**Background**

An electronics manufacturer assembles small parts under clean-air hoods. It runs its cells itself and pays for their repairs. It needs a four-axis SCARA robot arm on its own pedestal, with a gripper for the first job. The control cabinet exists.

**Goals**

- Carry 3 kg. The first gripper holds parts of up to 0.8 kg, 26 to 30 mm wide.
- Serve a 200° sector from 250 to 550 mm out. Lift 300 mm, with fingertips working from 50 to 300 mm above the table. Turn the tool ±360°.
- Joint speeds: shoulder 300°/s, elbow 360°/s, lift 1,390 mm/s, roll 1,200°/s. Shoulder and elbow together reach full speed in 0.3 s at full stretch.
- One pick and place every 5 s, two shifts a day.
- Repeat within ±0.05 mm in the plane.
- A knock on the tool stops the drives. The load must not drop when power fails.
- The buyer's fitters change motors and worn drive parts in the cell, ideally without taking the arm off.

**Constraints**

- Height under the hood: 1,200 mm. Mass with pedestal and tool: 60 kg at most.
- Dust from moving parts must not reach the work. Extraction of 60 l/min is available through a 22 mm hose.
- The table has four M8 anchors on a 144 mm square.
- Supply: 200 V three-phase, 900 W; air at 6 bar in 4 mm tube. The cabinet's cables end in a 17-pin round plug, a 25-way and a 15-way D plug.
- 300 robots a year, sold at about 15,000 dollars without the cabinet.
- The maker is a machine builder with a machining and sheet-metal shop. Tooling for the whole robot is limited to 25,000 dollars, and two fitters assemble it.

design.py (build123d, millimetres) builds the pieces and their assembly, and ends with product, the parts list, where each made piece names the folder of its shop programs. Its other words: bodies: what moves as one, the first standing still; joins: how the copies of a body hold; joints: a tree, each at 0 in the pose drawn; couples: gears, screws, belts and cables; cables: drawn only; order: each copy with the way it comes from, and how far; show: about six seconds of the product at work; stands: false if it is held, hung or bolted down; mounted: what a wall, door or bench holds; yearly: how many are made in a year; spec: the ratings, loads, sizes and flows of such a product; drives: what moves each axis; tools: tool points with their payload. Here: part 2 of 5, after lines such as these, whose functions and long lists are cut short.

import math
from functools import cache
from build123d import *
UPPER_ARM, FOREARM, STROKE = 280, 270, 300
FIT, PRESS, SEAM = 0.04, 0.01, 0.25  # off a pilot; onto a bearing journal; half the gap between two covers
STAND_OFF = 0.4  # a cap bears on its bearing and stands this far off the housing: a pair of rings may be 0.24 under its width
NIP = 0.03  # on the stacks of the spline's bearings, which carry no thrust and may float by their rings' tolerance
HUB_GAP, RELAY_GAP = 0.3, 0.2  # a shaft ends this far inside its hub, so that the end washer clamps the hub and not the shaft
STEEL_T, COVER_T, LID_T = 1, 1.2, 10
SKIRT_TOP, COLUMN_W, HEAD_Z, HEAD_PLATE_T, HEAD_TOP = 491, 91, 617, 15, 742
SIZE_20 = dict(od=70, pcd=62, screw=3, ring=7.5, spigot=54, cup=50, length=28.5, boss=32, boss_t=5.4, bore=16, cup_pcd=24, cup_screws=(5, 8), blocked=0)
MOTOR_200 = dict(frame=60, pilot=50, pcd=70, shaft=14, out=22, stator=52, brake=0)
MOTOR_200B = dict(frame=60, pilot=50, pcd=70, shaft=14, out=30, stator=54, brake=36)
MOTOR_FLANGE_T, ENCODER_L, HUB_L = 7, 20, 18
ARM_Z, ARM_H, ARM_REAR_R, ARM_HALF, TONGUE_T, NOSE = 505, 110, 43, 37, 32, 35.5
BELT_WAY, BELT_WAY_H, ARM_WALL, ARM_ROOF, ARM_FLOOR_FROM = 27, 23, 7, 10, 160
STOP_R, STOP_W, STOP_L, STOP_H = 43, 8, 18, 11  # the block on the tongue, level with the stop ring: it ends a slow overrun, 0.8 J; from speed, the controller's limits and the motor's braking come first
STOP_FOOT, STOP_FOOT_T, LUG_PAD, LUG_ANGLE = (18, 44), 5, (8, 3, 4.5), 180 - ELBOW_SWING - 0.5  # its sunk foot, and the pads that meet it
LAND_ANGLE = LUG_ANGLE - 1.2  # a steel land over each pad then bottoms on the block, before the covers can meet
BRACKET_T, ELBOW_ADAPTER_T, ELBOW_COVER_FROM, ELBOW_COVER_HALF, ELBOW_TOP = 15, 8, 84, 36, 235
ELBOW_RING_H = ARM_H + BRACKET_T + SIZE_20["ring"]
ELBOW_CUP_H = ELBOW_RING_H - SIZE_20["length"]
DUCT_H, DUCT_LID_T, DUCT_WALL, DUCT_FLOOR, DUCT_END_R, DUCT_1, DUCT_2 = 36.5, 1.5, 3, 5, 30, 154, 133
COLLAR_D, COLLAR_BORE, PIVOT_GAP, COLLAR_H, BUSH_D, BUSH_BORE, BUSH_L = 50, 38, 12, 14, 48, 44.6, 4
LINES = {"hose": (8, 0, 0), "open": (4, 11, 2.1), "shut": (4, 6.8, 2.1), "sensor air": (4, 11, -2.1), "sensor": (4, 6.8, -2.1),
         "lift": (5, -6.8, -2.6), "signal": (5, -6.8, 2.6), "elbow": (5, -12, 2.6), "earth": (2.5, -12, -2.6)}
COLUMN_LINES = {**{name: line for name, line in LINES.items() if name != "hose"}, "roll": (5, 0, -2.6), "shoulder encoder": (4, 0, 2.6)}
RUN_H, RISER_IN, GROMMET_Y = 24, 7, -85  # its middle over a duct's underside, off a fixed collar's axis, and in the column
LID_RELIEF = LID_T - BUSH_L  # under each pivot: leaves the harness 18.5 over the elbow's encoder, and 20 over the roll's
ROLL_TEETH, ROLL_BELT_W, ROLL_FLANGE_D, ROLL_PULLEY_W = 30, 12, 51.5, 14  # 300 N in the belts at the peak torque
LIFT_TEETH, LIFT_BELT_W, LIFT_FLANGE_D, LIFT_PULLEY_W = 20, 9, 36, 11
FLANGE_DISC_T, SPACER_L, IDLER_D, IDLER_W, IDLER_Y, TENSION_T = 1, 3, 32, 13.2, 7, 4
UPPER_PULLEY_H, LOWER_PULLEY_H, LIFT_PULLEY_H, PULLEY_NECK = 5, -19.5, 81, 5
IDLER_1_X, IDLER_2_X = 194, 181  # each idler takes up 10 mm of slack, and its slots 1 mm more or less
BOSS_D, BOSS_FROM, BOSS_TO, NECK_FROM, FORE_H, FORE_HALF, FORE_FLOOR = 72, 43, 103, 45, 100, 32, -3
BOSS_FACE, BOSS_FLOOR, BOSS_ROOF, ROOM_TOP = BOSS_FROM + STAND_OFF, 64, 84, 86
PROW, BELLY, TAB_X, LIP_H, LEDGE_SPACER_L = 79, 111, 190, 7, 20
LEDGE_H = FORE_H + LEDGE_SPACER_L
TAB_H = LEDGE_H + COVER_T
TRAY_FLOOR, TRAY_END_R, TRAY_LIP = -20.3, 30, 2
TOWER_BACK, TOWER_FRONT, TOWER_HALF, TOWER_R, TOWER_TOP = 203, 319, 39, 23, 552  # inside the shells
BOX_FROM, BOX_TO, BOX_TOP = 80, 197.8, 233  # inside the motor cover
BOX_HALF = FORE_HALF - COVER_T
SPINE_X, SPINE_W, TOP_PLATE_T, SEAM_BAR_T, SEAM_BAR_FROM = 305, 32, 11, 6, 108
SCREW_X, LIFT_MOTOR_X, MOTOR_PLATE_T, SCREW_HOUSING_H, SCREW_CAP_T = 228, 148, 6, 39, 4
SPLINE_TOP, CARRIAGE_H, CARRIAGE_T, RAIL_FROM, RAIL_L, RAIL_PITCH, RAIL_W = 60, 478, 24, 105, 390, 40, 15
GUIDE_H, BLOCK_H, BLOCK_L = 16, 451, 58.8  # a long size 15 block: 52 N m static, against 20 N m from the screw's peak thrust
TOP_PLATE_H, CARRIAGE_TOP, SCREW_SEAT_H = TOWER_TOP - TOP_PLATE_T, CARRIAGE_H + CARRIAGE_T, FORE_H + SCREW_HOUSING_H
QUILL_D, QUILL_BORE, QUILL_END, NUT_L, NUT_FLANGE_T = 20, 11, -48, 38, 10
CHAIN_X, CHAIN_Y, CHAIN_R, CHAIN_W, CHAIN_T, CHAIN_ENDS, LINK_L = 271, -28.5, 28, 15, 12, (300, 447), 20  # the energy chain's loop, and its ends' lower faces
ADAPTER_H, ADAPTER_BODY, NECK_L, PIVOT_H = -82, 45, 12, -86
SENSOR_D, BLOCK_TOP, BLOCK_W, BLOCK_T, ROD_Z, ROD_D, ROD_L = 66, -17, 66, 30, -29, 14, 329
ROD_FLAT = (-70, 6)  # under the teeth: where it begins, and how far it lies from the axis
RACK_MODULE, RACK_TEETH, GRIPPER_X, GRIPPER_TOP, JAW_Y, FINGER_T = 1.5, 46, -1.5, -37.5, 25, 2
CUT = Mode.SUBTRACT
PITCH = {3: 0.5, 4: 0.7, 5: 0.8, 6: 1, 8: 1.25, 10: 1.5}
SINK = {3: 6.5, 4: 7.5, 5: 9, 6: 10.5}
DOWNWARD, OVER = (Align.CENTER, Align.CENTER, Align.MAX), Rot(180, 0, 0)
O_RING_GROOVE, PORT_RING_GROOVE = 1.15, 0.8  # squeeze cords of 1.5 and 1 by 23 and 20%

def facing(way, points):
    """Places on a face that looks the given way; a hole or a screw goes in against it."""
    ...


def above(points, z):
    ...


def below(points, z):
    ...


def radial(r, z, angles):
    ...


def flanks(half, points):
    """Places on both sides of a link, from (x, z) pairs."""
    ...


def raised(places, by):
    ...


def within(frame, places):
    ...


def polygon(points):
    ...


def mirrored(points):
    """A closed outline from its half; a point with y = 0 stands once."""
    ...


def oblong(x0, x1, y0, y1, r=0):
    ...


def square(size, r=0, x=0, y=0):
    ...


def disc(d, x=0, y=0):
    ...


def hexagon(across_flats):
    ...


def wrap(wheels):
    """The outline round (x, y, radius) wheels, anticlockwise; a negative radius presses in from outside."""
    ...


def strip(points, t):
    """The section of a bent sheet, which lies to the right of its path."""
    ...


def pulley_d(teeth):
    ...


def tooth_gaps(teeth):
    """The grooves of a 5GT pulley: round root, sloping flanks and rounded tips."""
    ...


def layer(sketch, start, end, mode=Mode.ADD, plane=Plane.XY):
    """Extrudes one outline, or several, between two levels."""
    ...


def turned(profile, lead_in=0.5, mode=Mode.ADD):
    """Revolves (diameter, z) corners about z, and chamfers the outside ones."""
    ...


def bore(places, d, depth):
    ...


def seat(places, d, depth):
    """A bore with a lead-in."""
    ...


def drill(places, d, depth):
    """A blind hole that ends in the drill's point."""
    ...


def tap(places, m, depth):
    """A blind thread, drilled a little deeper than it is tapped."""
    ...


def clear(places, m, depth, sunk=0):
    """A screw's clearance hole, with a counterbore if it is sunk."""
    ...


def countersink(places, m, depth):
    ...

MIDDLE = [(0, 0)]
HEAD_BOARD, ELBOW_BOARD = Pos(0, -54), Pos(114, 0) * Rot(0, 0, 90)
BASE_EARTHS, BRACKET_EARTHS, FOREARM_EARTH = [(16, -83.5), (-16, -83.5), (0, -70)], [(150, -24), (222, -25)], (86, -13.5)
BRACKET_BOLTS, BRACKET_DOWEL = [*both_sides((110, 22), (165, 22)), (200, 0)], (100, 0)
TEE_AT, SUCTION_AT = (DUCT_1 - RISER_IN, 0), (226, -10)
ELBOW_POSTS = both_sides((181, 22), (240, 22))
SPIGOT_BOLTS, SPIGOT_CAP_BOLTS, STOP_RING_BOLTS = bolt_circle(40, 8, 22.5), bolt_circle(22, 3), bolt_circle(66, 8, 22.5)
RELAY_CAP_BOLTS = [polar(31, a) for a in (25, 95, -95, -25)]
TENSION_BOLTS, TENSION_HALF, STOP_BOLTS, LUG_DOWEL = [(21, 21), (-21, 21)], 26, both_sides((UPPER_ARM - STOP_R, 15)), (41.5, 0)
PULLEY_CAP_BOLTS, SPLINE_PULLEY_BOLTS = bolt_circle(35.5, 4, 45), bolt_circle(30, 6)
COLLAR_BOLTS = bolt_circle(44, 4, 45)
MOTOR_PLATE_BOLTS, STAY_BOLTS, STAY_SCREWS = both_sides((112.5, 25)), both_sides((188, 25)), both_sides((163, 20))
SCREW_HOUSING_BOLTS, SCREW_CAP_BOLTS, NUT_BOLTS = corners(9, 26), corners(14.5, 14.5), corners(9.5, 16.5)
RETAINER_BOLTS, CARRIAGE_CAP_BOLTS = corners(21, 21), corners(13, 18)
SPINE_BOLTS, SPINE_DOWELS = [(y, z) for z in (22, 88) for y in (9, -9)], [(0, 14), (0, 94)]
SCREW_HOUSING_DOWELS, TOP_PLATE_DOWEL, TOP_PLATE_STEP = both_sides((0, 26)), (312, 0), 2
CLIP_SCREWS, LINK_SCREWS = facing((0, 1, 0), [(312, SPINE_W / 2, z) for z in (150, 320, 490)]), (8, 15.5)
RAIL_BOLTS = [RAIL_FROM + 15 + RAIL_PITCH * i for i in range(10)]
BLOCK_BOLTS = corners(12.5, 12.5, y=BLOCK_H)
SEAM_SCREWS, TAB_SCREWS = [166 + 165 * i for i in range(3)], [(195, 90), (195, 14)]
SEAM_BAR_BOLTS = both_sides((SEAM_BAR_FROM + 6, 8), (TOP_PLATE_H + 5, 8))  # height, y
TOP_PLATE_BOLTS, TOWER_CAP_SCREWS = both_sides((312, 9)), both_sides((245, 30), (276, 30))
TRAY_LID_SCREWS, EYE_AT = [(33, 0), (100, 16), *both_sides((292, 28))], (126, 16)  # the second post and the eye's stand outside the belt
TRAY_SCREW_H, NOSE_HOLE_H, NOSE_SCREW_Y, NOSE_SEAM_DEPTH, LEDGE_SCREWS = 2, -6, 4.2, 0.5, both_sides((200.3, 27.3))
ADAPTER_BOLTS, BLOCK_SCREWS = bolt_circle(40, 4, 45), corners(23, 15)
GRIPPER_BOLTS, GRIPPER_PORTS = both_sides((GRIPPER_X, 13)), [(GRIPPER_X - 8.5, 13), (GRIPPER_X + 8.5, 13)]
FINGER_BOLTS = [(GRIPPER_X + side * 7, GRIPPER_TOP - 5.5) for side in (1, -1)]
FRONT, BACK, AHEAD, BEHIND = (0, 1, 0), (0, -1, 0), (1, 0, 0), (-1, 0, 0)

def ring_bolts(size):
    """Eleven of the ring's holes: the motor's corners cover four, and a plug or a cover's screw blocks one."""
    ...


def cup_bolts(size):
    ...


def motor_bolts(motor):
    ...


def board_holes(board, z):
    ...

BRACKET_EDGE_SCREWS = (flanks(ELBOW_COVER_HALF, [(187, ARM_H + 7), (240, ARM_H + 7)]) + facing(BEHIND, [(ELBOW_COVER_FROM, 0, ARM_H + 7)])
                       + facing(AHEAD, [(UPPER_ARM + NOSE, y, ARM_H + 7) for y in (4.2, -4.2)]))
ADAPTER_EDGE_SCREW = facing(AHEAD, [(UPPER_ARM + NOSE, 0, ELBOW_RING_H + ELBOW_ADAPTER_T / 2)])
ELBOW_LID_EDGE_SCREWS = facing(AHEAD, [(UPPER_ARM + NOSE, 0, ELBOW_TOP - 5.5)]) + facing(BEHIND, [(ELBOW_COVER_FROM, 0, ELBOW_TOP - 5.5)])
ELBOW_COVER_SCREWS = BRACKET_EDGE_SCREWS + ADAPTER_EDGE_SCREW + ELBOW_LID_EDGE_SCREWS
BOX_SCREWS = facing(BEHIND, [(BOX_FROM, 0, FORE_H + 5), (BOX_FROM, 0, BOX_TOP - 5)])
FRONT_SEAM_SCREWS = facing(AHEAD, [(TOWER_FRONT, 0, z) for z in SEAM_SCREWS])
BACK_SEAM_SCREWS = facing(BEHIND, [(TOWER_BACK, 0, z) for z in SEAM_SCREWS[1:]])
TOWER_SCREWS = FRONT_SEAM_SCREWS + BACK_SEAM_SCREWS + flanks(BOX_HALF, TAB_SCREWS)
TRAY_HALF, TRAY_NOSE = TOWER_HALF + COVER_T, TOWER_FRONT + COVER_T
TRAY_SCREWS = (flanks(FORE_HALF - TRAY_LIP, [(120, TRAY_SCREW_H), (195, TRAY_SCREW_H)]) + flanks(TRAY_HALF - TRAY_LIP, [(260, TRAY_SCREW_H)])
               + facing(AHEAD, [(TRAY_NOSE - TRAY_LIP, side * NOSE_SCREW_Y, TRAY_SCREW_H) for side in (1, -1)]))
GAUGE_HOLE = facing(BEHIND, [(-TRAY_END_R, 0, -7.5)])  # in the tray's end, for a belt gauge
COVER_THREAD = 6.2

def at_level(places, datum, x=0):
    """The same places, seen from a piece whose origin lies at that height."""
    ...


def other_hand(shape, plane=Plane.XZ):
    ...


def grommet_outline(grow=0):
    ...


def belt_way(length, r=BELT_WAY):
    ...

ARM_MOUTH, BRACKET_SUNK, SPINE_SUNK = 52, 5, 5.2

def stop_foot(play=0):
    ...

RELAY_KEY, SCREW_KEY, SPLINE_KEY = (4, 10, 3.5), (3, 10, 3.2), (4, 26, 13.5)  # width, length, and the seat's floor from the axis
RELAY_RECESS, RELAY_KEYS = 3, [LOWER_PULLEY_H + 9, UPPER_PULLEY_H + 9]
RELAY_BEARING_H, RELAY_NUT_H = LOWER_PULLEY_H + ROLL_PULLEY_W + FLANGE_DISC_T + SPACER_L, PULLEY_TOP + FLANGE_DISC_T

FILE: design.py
RELAY_END, RELAY_THREAD, RELAY_SPACER_H = LOWER_PULLEY_H + RELAY_RECESS + RELAY_GAP, 9, RELAY_BEARING_H + 6
RELAY_JOURNAL, RELAY_TOP_H = 10 + PRESS / 2, TONGUE_T - 5  # k5, for a bearing of clearance C3: its inner ring turns under the belts' pull


def keyseat(z, width, length, floor):
    layer(oblong(-width / 2, width / 2, z - length / 2, z + length / 2, width / 2), floor, floor + 10, CUT, Plane.YZ)


@cache
def make_relay_shaft():
    with BuildPart() as shaft:  # M12 x 1 under the upper journal; the lower pulley comes off downward, to change the belt
        d, collar = 12 - FIT / 2, RELAY_BEARING_H - SPACER_L
        turned([(0, RELAY_END), (d, RELAY_END), (d, collar), (15.6, collar), (15.6, RELAY_BEARING_H), (d, RELAY_BEARING_H), (d, RELAY_NUT_H - 1), (12, RELAY_NUT_H - 1),
                (12, RELAY_TOP_H), (RELAY_JOURNAL, RELAY_TOP_H), (RELAY_JOURNAL, TONGUE_T), (0, TONGUE_T)], 0.3)
        tap(below(MIDDLE, RELAY_END), 3, RELAY_THREAD)
        for z in RELAY_KEYS:
            keyseat(z, *RELAY_KEY)
    return shaft.part


@cache
def make_relay_washer():
    with BuildPart() as washer:  # holds the lower pulley
        layer(disc(18), 0, RELAY_RECESS)
        countersink(below(MIDDLE, 0), 3, RELAY_RECESS)
    return washer.part


KEYWAYS = {8: (3, 5.4), 10: (3, 6.4), 12: (4, 7.8), 14: (5, 9.3)}  # DIN 6885, by shaft: width, and depth from the axis


def keyway(shaft, play=0):
    width, depth = KEYWAYS[shaft]
    return oblong(0, depth + play, -width / 2 - play, width / 2 + play)


@cache
def make_relay_pulley():
    with BuildPart() as pulley:
        d, land, top = pulley_d(ROLL_TEETH), FLANGE_DISC_T, ROLL_PULLEY_W
        turned([(12, RELAY_RECESS), (18.4, RELAY_RECESS), (18.4, 0), (ROLL_FLANGE_D, 0), (ROLL_FLANGE_D, land), (d, land), (d, top), (12, top)], 0.3)
        layer(tooth_gaps(ROLL_TEETH), land, top, CUT)
        layer(keyway(12), 0, top, CUT)
    return pulley.part


def flange_disc(d, shaft):
    with BuildPart() as piece:
        layer(disc(d), 0, FLANGE_DISC_T)
        layer([disc(shaft + 0.2), keyway(shaft, 0.2)], 0, FLANGE_DISC_T, CUT)
    return piece.part


@cache
def make_relay_flange():
    return flange_disc(ROLL_FLANGE_D, 12)


@cache
def make_relay_spacer():
    with BuildPart() as spacer:  # from the inner ring to the floor of the upper pulley's recess: the pulley runs 0.5 over the outer ring
        length = UPPER_PULLEY_H + RELAY_RECESS - RELAY_SPACER_H
        turned([(12.1, 0), (15.6, 0), (15.6, length), (12.1, length)], 0.2)
    return spacer.part


RELAY_CAP_T = 2.5


@cache
def make_relay_cap():
    with BuildPart() as cap:
        pilot = 2 * BELT_WAY - FIT
        turned([(19, -RELAY_CAP_T), (70.4, -RELAY_CAP_T), (70.4, 0), (pilot, 0), (pilot, 4), (24, 4), (24, RELAY_BEARING_H), (19, RELAY_BEARING_H)], 0.3)
        countersink(below(RELAY_CAP_BOLTS, -RELAY_CAP_T), 3, RELAY_CAP_T)
    return cap.part


@cache
def make_tension_plate():
    with BuildPart() as plate:  # slides across the belt, and carries the idler
        layer(oblong(-TENSION_HALF, TENSION_HALF, IDLER_Y - 6, BELT_WAY - 2.2, 1), -TENSION_T, 0)
        layer([oblong(x - 2.25, x + 2.25, y - 4.25, y + 10, 2.25) for x, y in TENSION_BOLTS], -TENSION_T, 0, CUT)
        bore(above([(0, IDLER_Y)], 0), 5, TENSION_T)
    return plate.part


# ================================================================ elbow
ELBOW_ROLLER_W, SPIGOT_D = 10, 50


@cache
def make_elbow_spigot():
    with BuildPart() as spigot:  # the outer ring of the relay's top bearing floats in its H7 bore
        shoulder = BOSS_FROM - TONGUE_T
        top = shoulder + ELBOW_ROLLER_W - STAND_OFF
        turned([(0, 2), (15, 2), (15, STAND_OFF), (19, STAND_OFF), (19, -5), (30 - FIT, -5), (30 - FIT, 0), (SPIGOT_D, 0), (SPIGOT_D, shoulder - 0.7), (44, shoulder - 0.7), (44, shoulder),
                (35 + PRESS, shoulder), (35 + PRESS, top), (0, top)])
        tap(below(SPIGOT_BOLTS, 0), 4, 7)
        tap(above(SPIGOT_CAP_BOLTS, top), 4, 7.5)
    return spigot.part


@cache
def make_spigot_cap():
    with BuildPart() as cap:
        layer(disc(43), 0, TENSION_T)
        clear(above(SPIGOT_CAP_BOLTS, TENSION_T), 4, TENSION_T)
    return cap.part


STOP_RING_T, LUG_R = 7, STOP_R + STOP_W / 2 + 1
SPIGOT_SEAL = (SPIGOT_D, 58, 4)  # under the roller ring, lip up, so that no grease drops on the arm
# Each flank of the lug, with y out of it; its pad lands flat on the block
LUG_FLANKS = [Rot(0, 0, side * LUG_ANGLE) * Pos(STOP_R - 1, -side * (STOP_L / 2 + LUG_PAD[1])) * Rot(0, 0, 90 - 90 * side) for side in (1, -1)]
LAND_FLANK = Rot(0, 0, LAND_ANGLE) * Pos(STOP_R, -STOP_L / 2)


def stop_ring_outline(flank):
    """The ring with its lug, which reaches to that flank on either side."""
    with BuildSketch() as outline:
        far, near = ((flank * Pos(x, 0)).position for x in (30, -20))
        add(mirrored([(near.X, near.Y), (far.X, far.Y), (80, 0)]))
        Circle(LUG_R, mode=Mode.INTERSECT)
        Circle(BOSS_D / 2)
        fillet([v for v in outline.vertices() if abs(math.hypot(v.X, v.Y) - BOSS_D / 2) < 0.1 and abs(v.Y) > 5], 3.2)
    return outline.sketch.face()


@cache
def make_stop_ring():
    with BuildPart() as ring:
        layer(stop_ring_outline(LUG_FLANKS[0]), 0, LUG_PAD[2])  # set back for the pads
        layer(stop_ring_outline(LAND_FLANK), LUG_PAD[2], STOP_RING_T)
        seat(above(MIDDLE, STOP_RING_T), 53, STOP_RING_T)
        seat(below(MIDDLE, 0), *SPIGOT_SEAL[1:])
        clear(below(STOP_RING_BOLTS, 0), 3, STOP_RING_T)
        bore(above([LUG_DOWEL], STOP_RING_T), 8 + FIT / 2, STOP_RING_T)  # takes the blow past the screws into the forearm
    return ring.part


@cache
def make_stop_block():
    with BuildPart() as block:
        x = UPPER_ARM - STOP_R
        layer(oblong(x - STOP_W / 2, x + STOP_W / 2, -STOP_L / 2, STOP_L / 2, 0.5), 0, STOP_H)
        layer(stop_foot(FIT), -STOP_FOOT_T, 0)
        bore(above(STOP_BOLTS, 0), 5, STOP_FOOT_T)
    return block.part


SLEEVE_FLANGE_T, SLEEVE_SEAT, SLEEVE_PILOT, CUP_ROOM = 6, -10, (55, 3), 53


@cache
def make_elbow_sleeve():
    with BuildPart() as sleeve:  # its flange is the upper black ring
        pilot, high, end = SLEEVE_PILOT[0] - FIT / 2, SLEEVE_PILOT[1] - 0.2, BOSS_ROOF + 2 - ARM_H
        turned([(47, end), (57, end), (57, -SLEEVE_FLANGE_T), (BOSS_D, -SLEEVE_FLANGE_T), (BOSS_D, 0), (pilot, 0), (pilot, high), (CUP_ROOM, high), (CUP_ROOM, -5), (43, -5),
                (43, SLEEVE_SEAT), (47, SLEEVE_SEAT)])
        bore(above(ring_bolts(SIZE_20), 0), 3, SLEEVE_FLANGE_T)
    return sleeve.part


@cache
def make_elbow_hub():
    with BuildPart() as hub:
        top, pilot = ELBOW_CUP_H - BOSS_ROOF, SIZE_20["bore"] - FIT
        turned([(0, -3), (pilot, -3), (pilot, 0), (35 + PRESS, 0), (35 + PRESS, top), (pilot, top), (pilot, top + 3), (0, top + 3)])
        clear(above(cup_bolts(SIZE_20), top), 5, top)
    return hub.part


ELBOW_COVER_R = 24


def elbow_outline():
    return oblong(ELBOW_COVER_FROM, UPPER_ARM + NOSE, -ELBOW_COVER_HALF, ELBOW_COVER_HALF, ELBOW_COVER_R)


@cache
def make_elbow_bracket():
    with BuildPart() as bracket:  # the sleeve's pilot centres it on the joint's bearings; a dowel in a slot only clocks it
        layer(elbow_outline(), 0, BRACKET_T)
        elbow, (x, _), half = Pos(UPPER_ARM, 0), BRACKET_DOWEL, (5 + FIT / 2) / 2
        seat([elbow * Pos(0, 0, BRACKET_T)], SIZE_20["spigot"], BRACKET_T)
        bore([elbow * OVER], *SLEEVE_PILOT)
        bore([elbow * OVER], SLEEVE_PILOT[0] + 2.7, PORT_RING_GROOVE)  # seals on the sleeve's flange
        clear(within(elbow, above(ring_bolts(SIZE_20), BRACKET_T)), 3, BRACKET_T)
        clear(above(BRACKET_BOLTS, BRACKET_T), 6, BRACKET_T, sunk=BRACKET_SUNK)
        layer(oblong(x - half - 1, x + half + 1, -half, half, half), 0, 10, CUT)
        bore(above([TEE_AT], BRACKET_T), 10, BRACKET_T)  # M10 x 1
        tap(above([*ELBOW_POSTS, *BRACKET_EARTHS], BRACKET_T), 4, 8)
        tap(board_holes(ELBOW_BOARD, BRACKET_T), 3, 7)
        tap(at_level(BRACKET_EDGE_SCREWS, ARM_H), 4, COVER_THREAD)
    return bracket.part


@cache
def make_elbow_adapter():
    with BuildPart() as adapter:
        top = ELBOW_ADAPTER_T
        layer(square(2 * NOSE, ELBOW_COVER_R), 0, top)
        seat(above(MIDDLE, top), MOTOR_200["pilot"], top)
        seat(below(MIDDLE, 0), SIZE_20["spigot"], 2.3)
        clear(above(ring_bolts(SIZE_20), top), 3, top, sunk=5)
        bore(above(motor_bolts(MOTOR_200), top), 4, top)
        tap(at_level(ADAPTER_EDGE_SCREW, ELBOW_RING_H, UPPER_ARM), 4, COVER_THREAD)
    return adapter.part


@cache
def make_elbow_cover_right():
    with BuildPart() as cover:
        nose, half = UPPER_ARM + NOSE, ELBOW_COVER_HALF
        layer(strip([(nose, SEAM), (nose, half, ELBOW_COVER_R), (ELBOW_COVER_FROM, half, ELBOW_COVER_R), (ELBOW_COVER_FROM, SEAM)], COVER_T), 0.5, ELBOW_TOP - ARM_H)
        clear(raised(at_level(ELBOW_COVER_SCREWS, ARM_H), COVER_T), 4, COVER_T)
    return cover.part


@cache
def make_elbow_cover_left():
    return other_hand(make_elbow_cover_right())

@cache
def make_elbow_lid():
    with BuildPart() as lid:
        layer(elbow_outline(), 0, LID_T)
        layer([oblong(95, 124, -22, 22, 8), oblong(189, 232, -31, 31, 8)], 0, LID_T - 2.5, CUT)
        layer([oblong(220, UPPER_ARM, -17, 17), oblong(247, UPPER_ARM + 26, -30, 30, 22)], 0, LID_RELIEF, CUT)
        seat(above([(UPPER_ARM, 0)], LID_T), BUSH_D, LID_T)
        seat(below([(DUCT_1, 0)], 0), COLLAR_BORE, LID_T)
        bore(within(Pos(DUCT_1, 0), above(COLLAR_BOLTS, LID_T)), 3, LID_T)
        clear(above(ELBOW_POSTS, LID_T), 4, LID_T)
        tap(at_level(ELBOW_LID_EDGE_SCREWS, ELBOW_TOP - LID_T), 4, COVER_THREAD)
    return lid.part


NAME_PLATE_AT, NAME_PLATE_T = (187, 173), 1.5


@cache
def make_name_plate():
    with BuildPart() as plate:
        layer(oblong(-53, 53, -17, 17, 1), 0, NAME_PLATE_T)
    return plate.part


# ================================================================ cable ducts
def duct_1_outline(inset=0):
    return wrap([(0, 0, 37 - inset), (DUCT_1, 0, DUCT_END_R - inset)])


def duct_2_outline(inset=0):
    return wrap([(0, 0, BOSS_D / 2 - inset), (33.5, -26.5, -6.5 - inset), (DUCT_2, 0, DUCT_END_R - inset), (33.5, 26.5, -6.5 - inset)])


DUCT_BAR = (8, 6)  # width and thickness


def duct(outline, length):
    """A trough, open over the whole bore of each collar; a bridge over each window takes the lid's screw."""
    with BuildPart() as trough:
        (width, thick), ends = DUCT_BAR, [(0, 0), (length, 0)]
        layer(outline(), 0, DUCT_H)
        with BuildSketch() as pockets:
            add(outline(DUCT_WALL))
            add([oblong(x - width / 2, x + width / 2, -50, 50) for x, _ in ends], mode=CUT)
            fillet([v for v in pockets.vertices() if any(abs(abs(v.X - x) - width / 2) < 0.01 for x, _ in ends)], 3.2)
        layer(pockets.sketch.faces(), DUCT_FLOOR, DUCT_H, CUT)
        bore(below(ends, 0), COLLAR_BORE, DUCT_H - thick)
        clear([Pos(x, 0) * place for x, _ in ends for place in above(COLLAR_BOLTS, DUCT_FLOOR)], 3, DUCT_FLOOR)
        bore(above(ends, DUCT_H), 4, thick)
        bore(above([(length / 2, 0)], DUCT_FLOOR), 4, DUCT_FLOOR)  # for the earth lug
    return trough.part


def duct_lid(outline, length):
    with BuildPart() as lid:
        layer(outline(), 0, DUCT_LID_T)
        clear(above([(0, 0), (length, 0)], DUCT_LID_T), 4, DUCT_LID_T)
    return lid.part


@cache
def make_arm_duct():
    return duct(duct_1_outline, DUCT_1)


@cache
def make_forearm_duct():
    return duct(duct_2_outline, DUCT_2)


@cache
def make_arm_duct_lid():
    return duct_lid(duct_1_outline, DUCT_1)


@cache
def make_forearm_duct_lid():
    return duct_lid(duct_2_outline, DUCT_2)


@cache
def make_pivot_collar():
    with BuildPart() as collar:  # its mouth is flared for the harness
        journal, shoulder = BUSH_BORE - 0.6, 1.7 - PIVOT_GAP  # runs loose, so that the joint's own bearing rules
        end = -PIVOT_GAP - BUSH_L
        turned([(COLLAR_BORE, end + 4), (COLLAR_BORE + 1, end + 1.8), (COLLAR_BORE + 4, end), (journal, end), (journal, shoulder), (COLLAR_D, shoulder), (COLLAR_D, 0), (COLLAR_BORE, 0)])
        tap(above(COLLAR_BOLTS, 0), 3, 6.5)
    return collar.part


@cache
def make_fixed_collar():
    with BuildPart() as collar:
        turned([(COLLAR_BORE, -COLLAR_H), (COLLAR_D, -COLLAR_H), (COLLAR_D, 0), (COLLAR_BORE, 0)])
        clear(above(COLLAR_BOLTS, 0), 3, COLLAR_H)
    return collar.part


@cache
def make_duct_bush():
    with BuildPart() as bush:
        turned([(BUSH_BORE, -BUSH_L), (BUSH_D + 0.09, -BUSH_L), (BUSH_D + 0.09, 0), (51, 0), (51, 1), (BUSH_BORE, 1)], 0.3)
    return bush.part


# ================================================================ forearm
BLOCK_HALF = TRAY_HALF - TRAY_LIP


def forearm_front(half=FORE_HALF):
    """From the motor cover to the nose: rebated for the shells' tabs, then filling the tower."""
    tabs = [(TAB_X, half), (TAB_X, BOX_HALF), (209, BOX_HALF)] if half > BOX_HALF else [(209, half, 12)]
    return [*tabs, (227, BLOCK_HALF, 12), (TRAY_NOSE - TRAY_LIP, BLOCK_HALF, TOWER_R + COVER_T - TRAY_LIP)]


def neck_outline():
    return mirrored([(0, 15.5), (BELLY, FORE_HALF), *forearm_front()])


def belly_outline():
    return mirrored([(PROW, 0, 6), (BELLY, FORE_HALF), *forearm_front()])


def forearm_room():
    """What the core leaves, as (outline, from, to)"""
    return [(mirrored([(92, 0, 6), (115, 24, 6), (212, 24, 12), (226, 30, 6), (236, 30, 4)]), FORE_FLOOR + 9, ROOM_TOP),
            (mirrored([(50, 14.8, 6), (BELLY + 8, 24, 6)]), NECK_FROM + 8, ROOM_TOP),
            (oblong(226, 252, -28, 28, 4), SPLINE_TOP + 2, ROOM_TOP),
            (oblong(90, 255, -20.5, 20.5, 8), ROOM_TOP, FORE_H)]


LUG = oblong(BOX_FROM, 89, -8, 8, 2)


@cache
def make_forearm():
    with BuildPart() as arm:
        layer(disc(BOSS_D), BOSS_FACE, BOSS_TO)
        layer(neck_outline(), NECK_FROM, FORE_H)
        layer(belly_outline(), FORE_FLOOR, NECK_FROM)
        layer(LUG, FORE_H, FORE_H + 10)  # for the motor cover's seam
        with BuildSketch() as rebate:  # for the tray's lip
            add(oblong(BELLY - 2, 330, -45, 45))
            add(mirrored([(BELLY - 12, FORE_HALF - TRAY_LIP), *forearm_front(FORE_HALF - TRAY_LIP)]), mode=CUT)
        layer(rebate.sketch.faces(), FORE_FLOOR, LIP_H, CUT)
        layer(oblong(SPINE_X, 330, -45, 45), LIP_H, FORE_H, CUT)
        for outline, start, end in forearm_room():
            layer(outline, start, end, CUT)
        # elbow: roller ring below, hub above
        seat(below(MIDDLE, BOSS_FACE), 60, ELBOW_ROLLER_W - STAND_OFF)
        bore(below(MIDDLE, BOSS_FACE), 53, BOSS_FLOOR - BOSS_FACE)
        tap(below(STOP_RING_BOLTS, BOSS_FACE), 3, 7)
        bore(above(MIDDLE, BOSS_TO), 60, BOSS_TO - BOSS_ROOF)
        seat(above(MIDDLE, BOSS_ROOF), SIZE_20["bore"], BOSS_ROOF - BOSS_FLOOR)
        drill(below([LUG_DOWEL], NECK_FROM), 8, 12)
        tap(above(cup_bolts(SIZE_20), BOSS_ROOF), 5, 11.5)
        # quill
        quill = Pos(FOREARM, 0)
        layer(square(55, 6.5, FOREARM), SPLINE_TOP, FORE_H, CUT)
        seat([quill * Pos(0, 0, SPLINE_TOP)], 52, SPLINE_TOP)
        bore([quill], 47, -FORE_FLOOR)
        tap(within(quill, above(RETAINER_BOLTS, SPLINE_TOP)), 3, 7)
        # lift, belt and covers
        tap(above(MOTOR_PLATE_BOLTS + STAY_BOLTS, FORE_H), 4, 9.2)
        tap(within(Pos(SCREW_X, 0), above(SCREW_HOUSING_BOLTS, FORE_H)), 4, 9.2)
        drill(within(Pos(SCREW_X, 0), above(SCREW_HOUSING_DOWELS, FORE_H)), 5, 6.5)
        bore(facing(AHEAD, [(SPINE_X, y, z) for y, z in SPINE_BOLTS]), 5, 13)
        drill(facing(AHEAD, [(SPINE_X, y, z) for y, z in SPINE_DOWELS]), 5, 5.5)
        bore(below([SUCTION_AT], FORE_FLOOR), 10, 10)  # M10 x 1: a tee's nozzle draws on the tray, and its open branch on the tower
        layer(oblong(IDLER_2_X - TENSION_HALF - 0.3, IDLER_2_X + TENSION_HALF + 0.3, -45, 45), FORE_FLOOR, FORE_FLOOR + 2, CUT)
        bore(within(Pos(IDLER_2_X, 0), below(TENSION_BOLTS, FORE_FLOOR + 2)), 4, 7)
        tap(TRAY_SCREWS, 4, 7.2)
        tap(BOX_SCREWS[:1], 4, COVER_THREAD)
        tap(above([FOREARM_EARTH], FORE_H), 4, 8)
        tap(above(LEDGE_SCREWS, FORE_H), 3, 5.5)
        bore(flanks(BOX_HALF, TAB_SCREWS), 4, 11)
    return arm.part


def tray_outline():
    r = TOWER_R + COVER_T
    return mirrored([(-TRAY_END_R, 29.5, 29.4), (BELLY, FORE_HALF), (207.4, FORE_HALF, 4.5), (217.2, TRAY_HALF, r), (TRAY_NOSE, TRAY_HALF, r)])


@cache
def make_tray():
    with BuildPart() as tray:
        roof = FORE_FLOOR - 1.5
        layer(tray_outline(), TRAY_FLOOR, LIP_H)
        layer(oblong(-40, BELLY, -45, 45), FORE_FLOOR, LIP_H, CUT)
        layer(oblong(-40, 40, -45, 45), FORE_FLOOR - 0.3, FORE_FLOOR, CUT)  # runs 0.8 under the relay cap
        layer(mirrored([(BELLY - 12, FORE_HALF - TRAY_LIP), *forearm_front(FORE_HALF - TRAY_LIP)]), FORE_FLOOR, LIP_H, CUT)
        layer(belt_way(FOREARM), TRAY_FLOOR, roof, CUT)
        x = IDLER_2_X - TENSION_HALF + 1
        layer([disc(ROLL_FLANGE_D + 1.5), wrap([(x, -BELT_WAY + 4, 4), (FOREARM, 0, BELT_WAY), (x, BELT_WAY - 4, 4)])], roof, FORE_FLOOR, CUT)
        layer(disc(62, FOREARM), TRAY_FLOOR, FORE_FLOOR, CUT)  # lets the belt over the pulley's flange
        layer([disc(8, x, y) for x, y in (*TRAY_LID_SCREWS[:2], EYE_AT)], TRAY_FLOOR, roof)
        tap(below([*TRAY_LID_SCREWS, EYE_AT], TRAY_FLOOR), 3, 6.5)
        clear(raised(TRAY_SCREWS, TRAY_LIP), 4, TRAY_LIP)
        bore(GAUGE_HOLE, 3, 4)
        drill(facing(AHEAD, [(TRAY_NOSE, NOSE_SCREW_Y, NOSE_HOLE_H)]), 3, 6)
        layer(oblong(TRAY_NOSE - NOSE_SEAM_DEPTH, TRAY_NOSE, -SEAM, SEAM), TRAY_FLOOR, LIP_H, CUT)  # the tower's seam runs on down the nose, as a groove
    return tray.part


@cache
def make_tray_lid():
    with BuildPart() as lid:
        layer(tray_outline(), -COVER_T, 0)
        bore(above([(FOREARM, 0)], 0), 40, COVER_T)  # passes the tool adapter's neck in an overrun
        clear(above([*TRAY_LID_SCREWS, EYE_AT], 0), 3, COVER_T)
    return lid.part


SPLINE_NUT_H, SPLINE_NUT_L, SPLINE_PULLEY_TOP = 8, 60, LOWER_PULLEY_H + ROLL_PULLEY_W
SPLINE_KEY_H, SPLINE_WEB = SPLINE_NUT_H + SPLINE_NUT_L / 2, (-10, -7)


@cache
def make_spline_sleeve():
    with BuildPart() as sleeve:  # holds the spline nut; the pulley draws its bearings up against the collar
        end, top, journal = SPLINE_WEB[1] + NIP, SPLINE_NUT_H + SPLINE_NUT_L, 40 - FIT / 4
        turned([(22, end), (journal, end), (journal, SPLINE_TOP), (43.8, SPLINE_TOP), (43.8, top), (32, top), (32, SPLINE_NUT_H), (22, SPLINE_NUT_H)])
        keyseat(SPLINE_KEY_H, *SPLINE_KEY)
        tap(below(SPLINE_PULLEY_BOLTS, end), 3, 7)
    return sleeve.part


@cache
def make_spline_key():
    with BuildPart() as key:  # goes through the sleeve's wall into the nut's keyway; the spacer over it keeps it in
        width, length, floor = SPLINE_KEY
        layer(oblong(-width / 2, width / 2, -length / 2, length / 2, width / 2), floor, floor + 6.3, plane=Plane.YZ)
    return key.part


@cache
def make_spline_pulley():
    with BuildPart() as pulley:  # screwed under the sleeve
        d, low, land, top, (under, over) = pulley_d(ROLL_TEETH), LOWER_PULLEY_H, LOWER_PULLEY_H + FLANGE_DISC_T, SPLINE_PULLEY_TOP, SPLINE_WEB
        turned([(38, low), (ROLL_FLANGE_D, low), (ROLL_FLANGE_D, land), (d, land), (d, top), (40, top), (40, over), (22, over), (22, under), (38, under)], 0.3)
        layer(tooth_gaps(ROLL_TEETH), land, top, CUT)
        clear(below(SPLINE_PULLEY_BOLTS, under), 3, over - under)
    return pulley.part


def spacer_ring(bore_d, outside, length):
    with BuildPart() as ring:
        turned([(bore_d, 0), (outside, 0), (outside, length), (bore_d, length)], 0.2)
    return ring.part


@cache
def make_pulley_spacer():
    return spacer_ring(40.1, 43.8, -SPLINE_PULLEY_TOP)


QUILL_SPACER_L = 3.5


@cache
def make_quill_spacer():
    return spacer_ring(17.1, 21, QUILL_SPACER_L)


@cache
def make_bearing_spacer():
    with BuildPart() as spacer:
        turned([(47, 0), (52 - 0.1, 0), (52 - 0.1, SPLINE_TOP - 14 + NIP), (47, SPLINE_TOP - 14 + NIP)])
    return spacer.part


@cache
def make_spline_spacer():
    with BuildPart() as spacer:
        turned([(40.1, 0), (43.8, 0), (43.8, SPLINE_TOP - 14 + NIP), (40.1, SPLINE_TOP - 14 + NIP)])
    return spacer.part


RETAINER_T = 2


@cache
def make_bearing_retainer():
    with BuildPart() as plate:
        layer(square(54, 6.5), 0, RETAINER_T)
        bore(above(MIDDLE, RETAINER_T), 48.5, RETAINER_T)
        clear(above(RETAINER_BOLTS, RETAINER_T), 3, RETAINER_T)
    return plate.part


# ================================================================ lift
@cache
def make_motor_plate():
    with BuildPart() as plate:  # its slots tension the lift belt
        layer(mirrored([(104, 30, 6), (197, 30, 9)]), 0, MOTOR_PLATE_T)
        motor = Pos(LIFT_MOTOR_X, 0)
        seat([motor * Pos(0, 0, MOTOR_PLATE_T)], MOTOR_200B["pilot"], MOTOR_PLATE_T)
        bore(within(motor, above(motor_bolts(MOTOR_200B), MOTOR_PLATE_T)), 4, MOTOR_PLATE_T)
        layer([oblong(x - 4.25, x + 4.25, y - 2.25, y + 2.25, 2.25) for x, y in MOTOR_PLATE_BOLTS + STAY_BOLTS], 0, MOTOR_PLATE_T, CUT)
    return plate.part


STAY_T, CLINCH_HOLE = 2, 5.4


@cache
def make_lid_stay():
    with BuildPart() as stay:
        top, x = BOX_TOP - LID_T - FORE_H - MOTOR_PLATE_T, 179
        layer(strip([(195, 0), (x, 0, 2 * STAY_T), (x, top - STAY_T, STAY_T), (157, top - STAY_T)], STAY_T), -29.8, 29.8, plane=Plane.XZ)
        clear(above(STAY_BOLTS, STAY_T), 4, STAY_T)
        bore(above(STAY_SCREWS, top), CLINCH_HOLE, STAY_T)
    return stay.part


@cache
def make_motor_pulley():
    with BuildPart() as piece:
        d = pulley_d(LIFT_TEETH)
        flange = PULLEY_NECK - FLANGE_DISC_T
        turned([(14, -HUB_GAP), (24, -HUB_GAP), (24, flange), (LIFT_FLANGE_D, flange), (LIFT_FLANGE_D, PULLEY_NECK), (d, PULLEY_NECK), (d, HUB_L), (14, HUB_L)], 0.3)
        layer(tooth_gaps(LIFT_TEETH), PULLEY_NECK, HUB_L, CUT)
        layer(keyway(14), -HUB_GAP, HUB_L, CUT)
    return piece.part


@cache
def make_screw_pulley():
    with BuildPart() as piece:
        d = pulley_d(LIFT_TEETH)
        turned([(10, 0), (d, 0), (d, LIFT_PULLEY_W), (10, LIFT_PULLEY_W)], 0.3)
        layer(tooth_gaps(LIFT_TEETH), 0, LIFT_PULLEY_W, CUT)
        layer(keyway(10), 0, LIFT_PULLEY_W, CUT)
    return piece.part


@cache
def make_screw_flange():
    return flange_disc(LIFT_FLANGE_D, 10)


HOUSING_W, HOUSING_FOOT_T = 2 * (SCREW_X - TOWER_BACK - SEAM_BAR_T), 8


def seam_bar_bolts(pairs, x):
    return facing(BEHIND, [(x, y, z) for z, y in pairs])


@cache
def make_screw_housing():
    with BuildPart() as housing:
        top, half = SCREW_HOUSING_H - STAND_OFF, HOUSING_W / 2
        layer(oblong(-half, half, -31, 31, 6), 0, HOUSING_FOOT_T)
        layer(square(HOUSING_W, 3), HOUSING_FOOT_T, top)
        seat(above(MIDDLE, top), 28, 16 - STAND_OFF)
        bore(above(MIDDLE, top), 23, top)
        clear(above(SCREW_HOUSING_BOLTS, HOUSING_FOOT_T), 4, HOUSING_FOOT_T)
        bore(above(SCREW_HOUSING_DOWELS, HOUSING_FOOT_T), 5 + FIT / 2, HOUSING_FOOT_T)
        tap(above(SCREW_CAP_BOLTS, top), 3, 7)
        tap(at_level(seam_bar_bolts(SEAM_BAR_BOLTS[:2], -half), FORE_H), 3, 7)
    return housing.part


@cache
def make_screw_cap():
    with BuildPart() as cap:
        layer(square(HOUSING_W - 0.4, 3), 0, SCREW_CAP_T)
        bore(above(MIDDLE, SCREW_CAP_T), 19, SCREW_CAP_T)
        clear(above(SCREW_CAP_BOLTS, SCREW_CAP_T), 3, SCREW_CAP_T)
    return cap.part


SPINE_TOP, EAR_T = TOP_PLATE_H + TOP_PLATE_STEP, 6


@cache
def make_spine():
    with BuildPart() as spine:  # stands on two dowels, and the rail lies against a shoulder
        t, half, low = TOWER_FRONT - SPINE_X, SPINE_W / 2, CHAIN_ENDS[0] + 2
        layer(oblong(0, t, -half, half), LIP_H, SPINE_TOP)
        layer(oblong(-2.5, 0, RAIL_W / 2, half), RAIL_FROM, RAIL_FROM + RAIL_L)
        ear = [(0, low - 10), (-half, low - 10), (-half, low, 6.5), (CHAIN_Y - 4, low, 2), (CHAIN_Y - 4, low + 20, 2), (-half, low + 20, 6.5), (-half, low + 30), (0, low + 30)]
        layer(polygon(ear), 0, EAR_T, plane=Plane.YZ)  # for the energy chain
        bore(facing(BEHIND, [(0, CHAIN_Y, CHAIN_ENDS[0] + z) for z in LINK_SCREWS]), 3, EAR_T)
        clear(facing(AHEAD, [(t, y, z) for y, z in SPINE_BOLTS]), 5, t, sunk=SPINE_SUNK)
        bore(facing(AHEAD, [(t, y, z) for y, z in SPINE_DOWELS]), 5 + FIT / 2, t)
        tap(facing(BEHIND, [(0, 0, z) for z in RAIL_BOLTS]), 3, 7)
        tap(at_level(FRONT_SEAM_SCREWS, 0, SPINE_X), 4, COVER_THREAD)
        tap(at_level(CLIP_SCREWS, 0, SPINE_X), 3, 7.5)
        tap(at_level(above(TOP_PLATE_BOLTS, SPINE_TOP), 0, SPINE_X), 5, 14)
        drill(at_level(above([TOP_PLATE_DOWEL], SPINE_TOP), 0, SPINE_X), 5, 6.5)
    return spine.part


@cache
def make_seam_bar():
    with BuildPart() as bar:
        layer(oblong(0, SEAM_BAR_T, -13, 13), SEAM_BAR_FROM, TOWER_TOP - 0.5)
        countersink(seam_bar_bolts(SEAM_BAR_BOLTS, 0), 3, SEAM_BAR_T)
        bore(at_level(BACK_SEAM_SCREWS, 0, TOWER_BACK), 4, SEAM_BAR_T)
    return bar.part


CARRIAGE_FACE, CARRIAGE_TAB_T, CARRIAGE_KEEL = SPINE_X - GUIDE_H, 6, 8
QUILL_BEARING_H, QUILL_HOUSING_TOP, QUILL_HOUSING_HALF = CARRIAGE_TOP - 14, CARRIAGE_TOP + 3, (18.5, 23.5)
QUILL_FLOAT = 0.75  # each way


@cache
def make_carriage():
    with BuildPart() as carriage:  # about the quill, whose bearings stand on a step with a keel under it
        face, nut, step = CARRIAGE_FACE - FOREARM, Pos(SCREW_X - FOREARM, 0), QUILL_BEARING_H - CARRIAGE_H
        riser = -QUILL_HOUSING_HALF[0] - 2 * QUILL_FLOAT
        layer(oblong(SCREW_X - FOREARM - 17.5, face, -24, 24, 3), 0, CARRIAGE_T)
        layer(oblong(riser, face, -24, 24), step, CARRIAGE_T, CUT)
        layer(oblong(riser - 3, face, -24, 24, 3), -CARRIAGE_KEEL, 0)
        layer(oblong(face - CARRIAGE_TAB_T, face, -17, 17), BLOCK_H - 17.5 - CARRIAGE_H, -CARRIAGE_KEEL)
        bore(above(MIDDLE, step), 25, step + CARRIAGE_KEEL)
        seat([nut * Pos(0, 0, CARRIAGE_T)], 29, CARRIAGE_T)  # the nut floats until its screws are tight
        tap(within(nut, below(NUT_BOLTS, 0)), 5, 12)
        tap(above(CARRIAGE_CAP_BOLTS, step), 4, 12.5)
        clear(facing(BEHIND, [(face - CARRIAGE_TAB_T, y, z - CARRIAGE_H) for y, z in BLOCK_BOLTS]), 3, CARRIAGE_TAB_T)
    return carriage.part


@cache
def make_quill_housing():
    with BuildPart() as housing:  # floats until the spline nut has centred the quill; its lip then clamps the outer rings on the carriage
        (x, y), top = QUILL_HOUSING_HALF, QUILL_HOUSING_TOP - QUILL_BEARING_H
        layer(oblong(-x, x, -y, y, 3), STAND_OFF, top)
        seat(below(MIDDLE, STAND_OFF), 30, CARRIAGE_TOP - QUILL_BEARING_H - STAND_OFF)
        bore(above(MIDDLE, top), 26, top)
        bore(above(CARRIAGE_CAP_BOLTS, top), 4 + 2 * QUILL_FLOAT, top)
    return housing.part


LINK_SEAT = CHAIN_X - CHAIN_R + CHAIN_T / 2  # the face that the chain's moving end is screwed to


@cache
def make_carriage_cap():
    with BuildPart() as cap:  # a tab, bent down beside the carriage, carries the energy chain
        t, x, (near, far) = RETAINER_T, LINK_SEAT - FOREARM, (CHAIN_Y + 3.5, CHAIN_Y - 7.5)
        layer(polygon([(-18, 23, 3), (-18, near + 2, 1), (-13, near + 2, 0.9), (-13, near), (-13, far), (-5, far, 2), (8, -23, 3), (19, -23, 3), (19, 23, 3)]), 0, t)
        layer(strip([(x + t, CHAIN_ENDS[1] + 3 - QUILL_HOUSING_TOP), (x + t, 0, t), (-13, 0)][::-1], t), -near, -far, plane=Plane.XZ)
        bore(above(MIDDLE, t), 31, t)
        clear(above(CARRIAGE_CAP_BOLTS, t), 4, t)
        bore(facing(BEHIND, [(x, CHAIN_Y, CHAIN_ENDS[1] + z - QUILL_HOUSING_TOP) for z in LINK_SCREWS]), 3, t)
    return cap.part


LINE_BUSH_D, LINE_BUSH_L = 13, 5


@cache
def make_line_bush():
    with BuildPart() as bush:  # a flared mouth for the tool's lines, pressed into the quill
        turned([(10.4, -LINE_BUSH_L), (LINE_BUSH_D + 0.09, -LINE_BUSH_L), (LINE_BUSH_D + 0.09, 0), (17, 0), (17, 3), (14, 3), (11.4, 1.5), (10.4, -1)], 0.3)
    return bush.part


@cache
def make_tower_plate():
    with BuildPart() as plate:
        top, back = TOP_PLATE_T, TOWER_BACK + SEAM_BAR_T
        layer(mirrored([(back, TOWER_HALF, TOWER_R), (TOWER_FRONT, TOWER_HALF, TOWER_R)]), 0, top)
        seat(above([(SCREW_X, 0)], top), 26, 8.5)
        bore(above([(SCREW_X, 0)], top), 18, top)
        layer(oblong(254, 300, -22, 22, 8), 0, top, CUT)
        layer(oblong(SPINE_X, 330, -45, 45), 0, TOP_PLATE_STEP, CUT)  # the step squares it on the spine
        clear(above(TOP_PLATE_BOLTS, top), 5, top, sunk=5.5)
        bore(above([TOP_PLATE_DOWEL], top), 5 + FIT / 2, top)
        bore(above(TOWER_CAP_SCREWS, top), 4, top)
        tap(at_level(seam_bar_bolts(SEAM_BAR_BOLTS[2:], back), TOP_PLATE_H), 3, 5)
    return plate.part


# ================================================================ forearm covers
def tower_outline(gap=0):
    out = COVER_T + gap
    return oblong(TOWER_BACK - out, TOWER_FRONT + out, -TOWER_HALF - out, TOWER_HALF + out, TOWER_R + out)


@cache
def make_tower_cap():
    with BuildPart() as cap:
        layer(tower_outline(), 0, COVER_T)
        clear(above(TOWER_CAP_SCREWS, COVER_T), 4, COVER_T)
    return cap.part


@cache
def make_tower_shell_right():
    with BuildPart() as shell:
        front = [(TOWER_FRONT, SEAM), (TOWER_FRONT, TOWER_HALF, TOWER_R)]
        corner, turn = TOWER_BACK + TOWER_R, math.radians(40)
        knee = corner - TOWER_R * math.tan(turn / 2)
        layer(strip([*front, (TOWER_BACK, TOWER_HALF, TOWER_R), (TOWER_BACK, SEAM)], COVER_T), TAB_H, TOWER_TOP - 0.2)
        layer(strip([*front, (corner + 2, TOWER_HALF)], COVER_T), LEDGE_H, TAB_H)  # a relief slit over the tab
        layer(strip([*front, (knee, TOWER_HALF, TOWER_R), (knee - (TOWER_HALF - BOX_HALF) / math.tan(turn), BOX_HALF, 2 * COVER_T), (TAB_X + 0.3, BOX_HALF)], COVER_T), LIP_H + SEAM, LEDGE_H)
        clear(raised(TOWER_SCREWS, COVER_T), 4, COVER_T)
    return shell.part


@cache
def make_tower_shell_left():
    return other_hand(make_tower_shell_right())


BOX_R = 19
BOX_REAR = [(BELLY, BOX_HALF, 60), (BOX_FROM, 26.2, 18)]


def motor_lid_outline():
    return mirrored([(BOX_TO, BOX_HALF, BOX_R), *BOX_REAR])


@cache
def make_motor_cover_right():
    with BuildPart() as cover:  # comes off sideways, under the duct
        rear = [*BOX_REAR, (BOX_FROM, SEAM)]
        layer(strip([(BOX_TO, SEAM), (BOX_TO, BOX_HALF, BOX_R), *rear], COVER_T), TAB_H, BOX_TOP)
        layer(strip([(BOX_TO - BOX_R - 2, BOX_HALF), *rear], COVER_T), LEDGE_H, TAB_H)  # a relief slit beside the rolled corner
        layer(strip([(TAB_X - SEAM, BOX_HALF), *rear], COVER_T), FORE_H + 0.3, LEDGE_H)
        clear(raised(BOX_SCREWS, COVER_T), 4, COVER_T)
    return cover.part


@cache
def make_motor_cover_left():
    return other_hand(make_motor_cover_right())


@cache
def make_ledge():
    with BuildPart() as ledge:  # shuts the gap between the motor cover and the tower, and holds the cover's front
        layer(oblong(BOX_TO - BOX_R + 2, TOWER_BACK + 4, SEAM, FORE_HALF), 0, COVER_T)
        layer(motor_lid_outline(), 0, COVER_T, CUT)
        layer(tower_outline(2 * SEAM), 0, COVER_T, CUT)
        clear(above(LEDGE_SCREWS[:1], COVER_T), 3, COVER_T)
    return ledge.part

@cache
def make_motor_lid():
    with BuildPart() as lid:
        layer(motor_lid_outline(), 0, LID_T)
        seat(below([(DUCT_2, 0)], 0), COLLAR_BORE, LID_T)
        bore(within(Pos(DUCT_2, 0), above(COLLAR_BOLTS, LID_T)), 3, LID_T)
        clear(above(STAY_SCREWS, LID_T), 4, LID_T)
        tap(at_level(BOX_SCREWS[1:], BOX_TOP - LID_T), 4, COVER_THREAD)
    return lid.part


# ================================================================ tool
CLAMP_SCREW = facing(AHEAD, [(4, -13.3, ADAPTER_BODY + 7)])
FLAT_R, FLAT_H = QUILL_D / 2 - 1, QUILL_END + 6  # the flat on the quill's end, which carries the roll torque
ADAPTER_SET_SCREW = radial(FLAT_R + 12, FLAT_H - ADAPTER_H, [180])
WINDOW_H, SLIT_W, SLIT_SAW, SLIT_AT = 22, 1.5, 50, (-18, ADAPTER_BODY + NECK_L + 6)


@cache
def make_tool_adapter():
    with BuildPart() as adapter:  # on the quill's 20 h7 end: the slit neck takes up the play, and a set screw locks it
        top, floor = ADAPTER_BODY + NECK_L, QUILL_END - ADAPTER_H
        turned([(0, 0), (45, 0), (48, ADAPTER_BODY), (34, ADAPTER_BODY), (34, top), (QUILL_D, top), (QUILL_D, floor), (16, floor), (16, 12), (0, 12)])
        clear(above(ADAPTER_BOLTS, ADAPTER_BODY), 3, ADAPTER_BODY)
        drill(below(ADAPTER_BOLTS, 0), 3.8, 22)  # relieves the long holes
        bore(facing(FRONT, [(0, 25, WINDOW_H)]), 14, 25)
        bore(raised(ADAPTER_SET_SCREW, 4), 6, 17)
        layer(disc(SLIT_SAW, *SLIT_AT), -SLIT_W / 2, SLIT_W / 2, CUT, Plane.YZ)
        bore(raised(CLAMP_SCREW, 12), SINK[4], 12)
        clear(CLAMP_SCREW, 4, 4)
        bore(raised(CLAMP_SCREW, -4), 4, 16)
    return adapter.part


ROD_SET_SCREWS = [(x, 0) for x in (-26, 26)]
PORT_Z = BLOCK_TOP - 12


@cache
def make_gripper_block():
    with BuildPart() as block:
        bottom, half = BLOCK_TOP - BLOCK_T, BLOCK_W / 2
        layer(square(BLOCK_W, 1), bottom, BLOCK_TOP)
        layer(oblong(GRIPPER_X - 16, GRIPPER_X + 16, -30.5, 30.5, 3.5), bottom, GRIPPER_TOP, CUT)
        bore(facing(AHEAD, [(half, 0, ROD_Z)]), ROD_D, BLOCK_W)
        bore(below(ROD_SET_SCREWS, bottom), 5, ROD_Z - bottom)
        clear(below(BLOCK_SCREWS, bottom), 4, BLOCK_T, sunk=5)
        tap(below(GRIPPER_BOLTS, GRIPPER_TOP), 3, 7)
        tap(facing(BACK, [(0, -half, PORT_Z)]), 3, 7.5)
        for x, y in GRIPPER_PORTS:  # air to the gripper's ports
            port = facing(FRONT, [(x, half, PORT_Z)])
            drill(port, 5 - PITCH[5], half - y + 2)
            bore(port, 5, 6)
            bore(below([(x, y)], GRIPPER_TOP), 2.5, PORT_Z - GRIPPER_TOP)
            bore(below([(x, y)], GRIPPER_TOP), 5.5, PORT_RING_GROOVE)
    return block.part


def rack_gaps():
    """The middles of the rod's tooth gaps, from its free end."""
    return [BLOCK_W / 2 - ROD_L + math.pi * RACK_MODULE * (i + 0.75) for i in range(RACK_TEETH)]


@cache
def make_toothed_rod():
    with BuildPart() as rod:
        front, r, m = BLOCK_W / 2, ROD_D / 2, RACK_MODULE
        layer(disc(ROD_D - FIT), front - ROD_L, front, plane=Plane.YZ)
        half = lambda height: math.pi * m / 4 + height * math.tan(math.radians(20))
        layer([polygon([(x - half(m), r), (x - half(-1.25 * m), r - 2.25 * m), (x + half(-1.25 * m), r - 2.25 * m), (x + half(m), r)]) for x in rack_gaps()], -r, r, CUT, Plane.XZ)
        layer(oblong(front - ROD_L, ROD_FLAT[0], -r, r), -r, -ROD_FLAT[1], CUT)
    return rod.part


CLAW_X, CLAW_L, CLAW_Z = -32, 7, (-91, -77)


@cache
def make_finger_right():
    with BuildPart() as finger:
        top, heel = GRIPPER_TOP - 1, CLAW_Z[0]
        blade = [(-15, top), (-15, -80, 1.5), (-19, -80, 1.5), (-19, -64), (-29, -72), (-29, heel), (-10, heel), (14, -68), (14, top)]
        layer(polygon(blade), -FINGER_T, 0, plane=Plane.XZ)
        layer(strip([(-28, 0), (CLAW_X, 0, FINGER_T), (CLAW_X, -CLAW_L)], FINGER_T), *CLAW_Z)  # the claw
        clear(facing(FRONT, [(x, FINGER_T, z) for x, z in FINGER_BOLTS]), 3, FINGER_T)
    return finger.part


@cache
def make_finger_left():
    return other_hand(make_finger_right())


# ================================================================ bought parts
HEADS = {"ISO4762": {3: (5.5, 3, 2.5), 4: (7, 4, 3), 5: (8.5, 5, 4), 6: (10, 6, 5), 10: (16, 10, 8)},  # head, height, key
         "ISO7380": {3: (5.7, 1.65, 2), 4: (7.6, 2.2, 2.5), 5: (9.5, 2.75, 3)}, "ISO7045": {3: (5.6, 2.4, 3), 4: (8, 3.1, 4.4)},
         "ISO10642": {3: (6.72, 1.86, 2), 4: (8.96, 2.48, 2.5)}, "ISO4026": {4: (4, 0, 2), 5: (5, 0, 2.5), 6: (6, 0, 3)}}


@cache
def make_screw(name):
    standard, size = name.split(" M")
    m, length = map(int, size.split("x"))
    d, h, key = HEADS[standard][m]
    lead = min(0.12 * m, 0.6)
    shank = [(0, -length), (m - 2 * lead, -length), (m, lead - length)]
    head = {"ISO4762": [(m, 0), (d, 0), (d, 0.9 * h), (0.9 * d, h), (0, h)], "ISO7380": [(m, 0), (d, 0), (d, 0.15 * h), (0.8 * d, 0.65 * h), (0.42 * d, h), (0, h)],
            "ISO7045": [(m, 0), (d, 0), (d, 0.45 * h), (0.85 * d, 0.8 * h), (0.6 * d, h), (0, h)], "ISO10642": [(m, -h), (d, 0), (0, 0)]}.get(standard, [(m, 0), (0, 0)])
    with BuildPart() as screw:
        turned(shank + head, 0)
        top = 0 if standard == "ISO10642" else h
        if standard == "ISO7045":
            layer([oblong(-key / 2, key / 2, -0.45, 0.45), oblong(-0.45, 0.45, -key / 2, key / 2)], 0.4 * h, h, CUT)
        else:
            layer(hexagon(key), top - (0.55 * h or 0.5 * m), top, CUT)
    return screw.part


@cache
def make_ring(inside, outside, width, edge=0.3):
    with BuildPart() as ring:
        turned([(inside, 0), (outside, 0), (outside, width), (inside, width)], edge)
    return ring.part


def make_inner_ring(d, outside, width, share=0.32):
    return make_ring(d, d + share * (outside - d), width)


def make_outer_ring(d, outside, width, share=0.32):
    return make_ring(d + share * (outside - d) + 0.4, outside, width)


@cache
def make_o_ring(d, cord=1.5):
    with BuildPart() as ring:
        Torus((d + cord) / 2, cord / 2)
    return ring.part


@cache
def make_lip_seal(d, outside, width):
    with BuildPart() as seal:
        turned([(outside, 0), (outside, width), (outside - 2.4, width), (outside - 2.4, 1.4), (d + 3.6, 1.4), (d + 2.4, width - 1), (d, width - 1), (d + 2, 0)], 0.2)
    return seal.part


@cache
def make_nut(m, across_flats, height):
    with BuildPart() as nut:
        layer(hexagon(across_flats), 0, height)
        bore(above(MIDDLE, height), m, height)
    return nut.part


@cache
def make_clinch_nut():
    with BuildPart() as nut:
        turned([(4, -0.9), (CLINCH_HOLE, -0.9), (CLINCH_HOLE, 0), (7.9, 0), (7.9, 2), (4, 2)], 0)
    return nut.part


def make_collar_grommet():
    with BuildPart() as grommet:  # split, and squeezed on each line by the fixed collar
        turned([(0, 1 - COLLAR_H), (COLLAR_BORE, 1 - COLLAR_H), (COLLAR_BORE, -1), (0, -1)])
        layer([disc(d, through - RISER_IN, across) for d, across, through in LINES.values()], -COLLAR_H, 0, CUT)
    return grommet.part


def lane(name):
    """Where a line rises in the column."""
    _, across, through = COLUMN_LINES[name]
    return -1.15 * across, GROMMET_Y - 1.15 * through


def make_harness_grommet():
    with BuildPart() as grommet:  # split, and squeezed on each line by the head plate's window
        layer(grommet_outline(), 0, HEAD_PLATE_T)
        layer(grommet_outline(1.5), HEAD_PLATE_T, HEAD_PLATE_T + 2)
        layer([disc(d, *lane(name)) for name, (d, *_) in COLUMN_LINES.items()], 0, HEAD_PLATE_T + 2, CUT)
    return grommet.part


CLIP_LOOP, FOOT_T = (-11, 7.2), 2


@cache
def make_line_clip():
    with BuildPart() as clip:
        layer(oblong(-9, 4, -4.5, 4.5), 0, FOOT_T)
        layer(disc(12.2, *CLIP_LOOP), -4.5, 4.5, plane=Plane.XZ)
        layer(disc(10.2, *CLIP_LOOP), -4.5, 4.5, CUT, Plane.XZ)
        clear(above(MIDDLE, FOOT_T), 3, FOOT_T)
    return clip.part


LINK_HOLES = facing(BEHIND, [(CHAIN_T / 2 - FOOT_T, 0, z) for z in LINK_SCREWS])
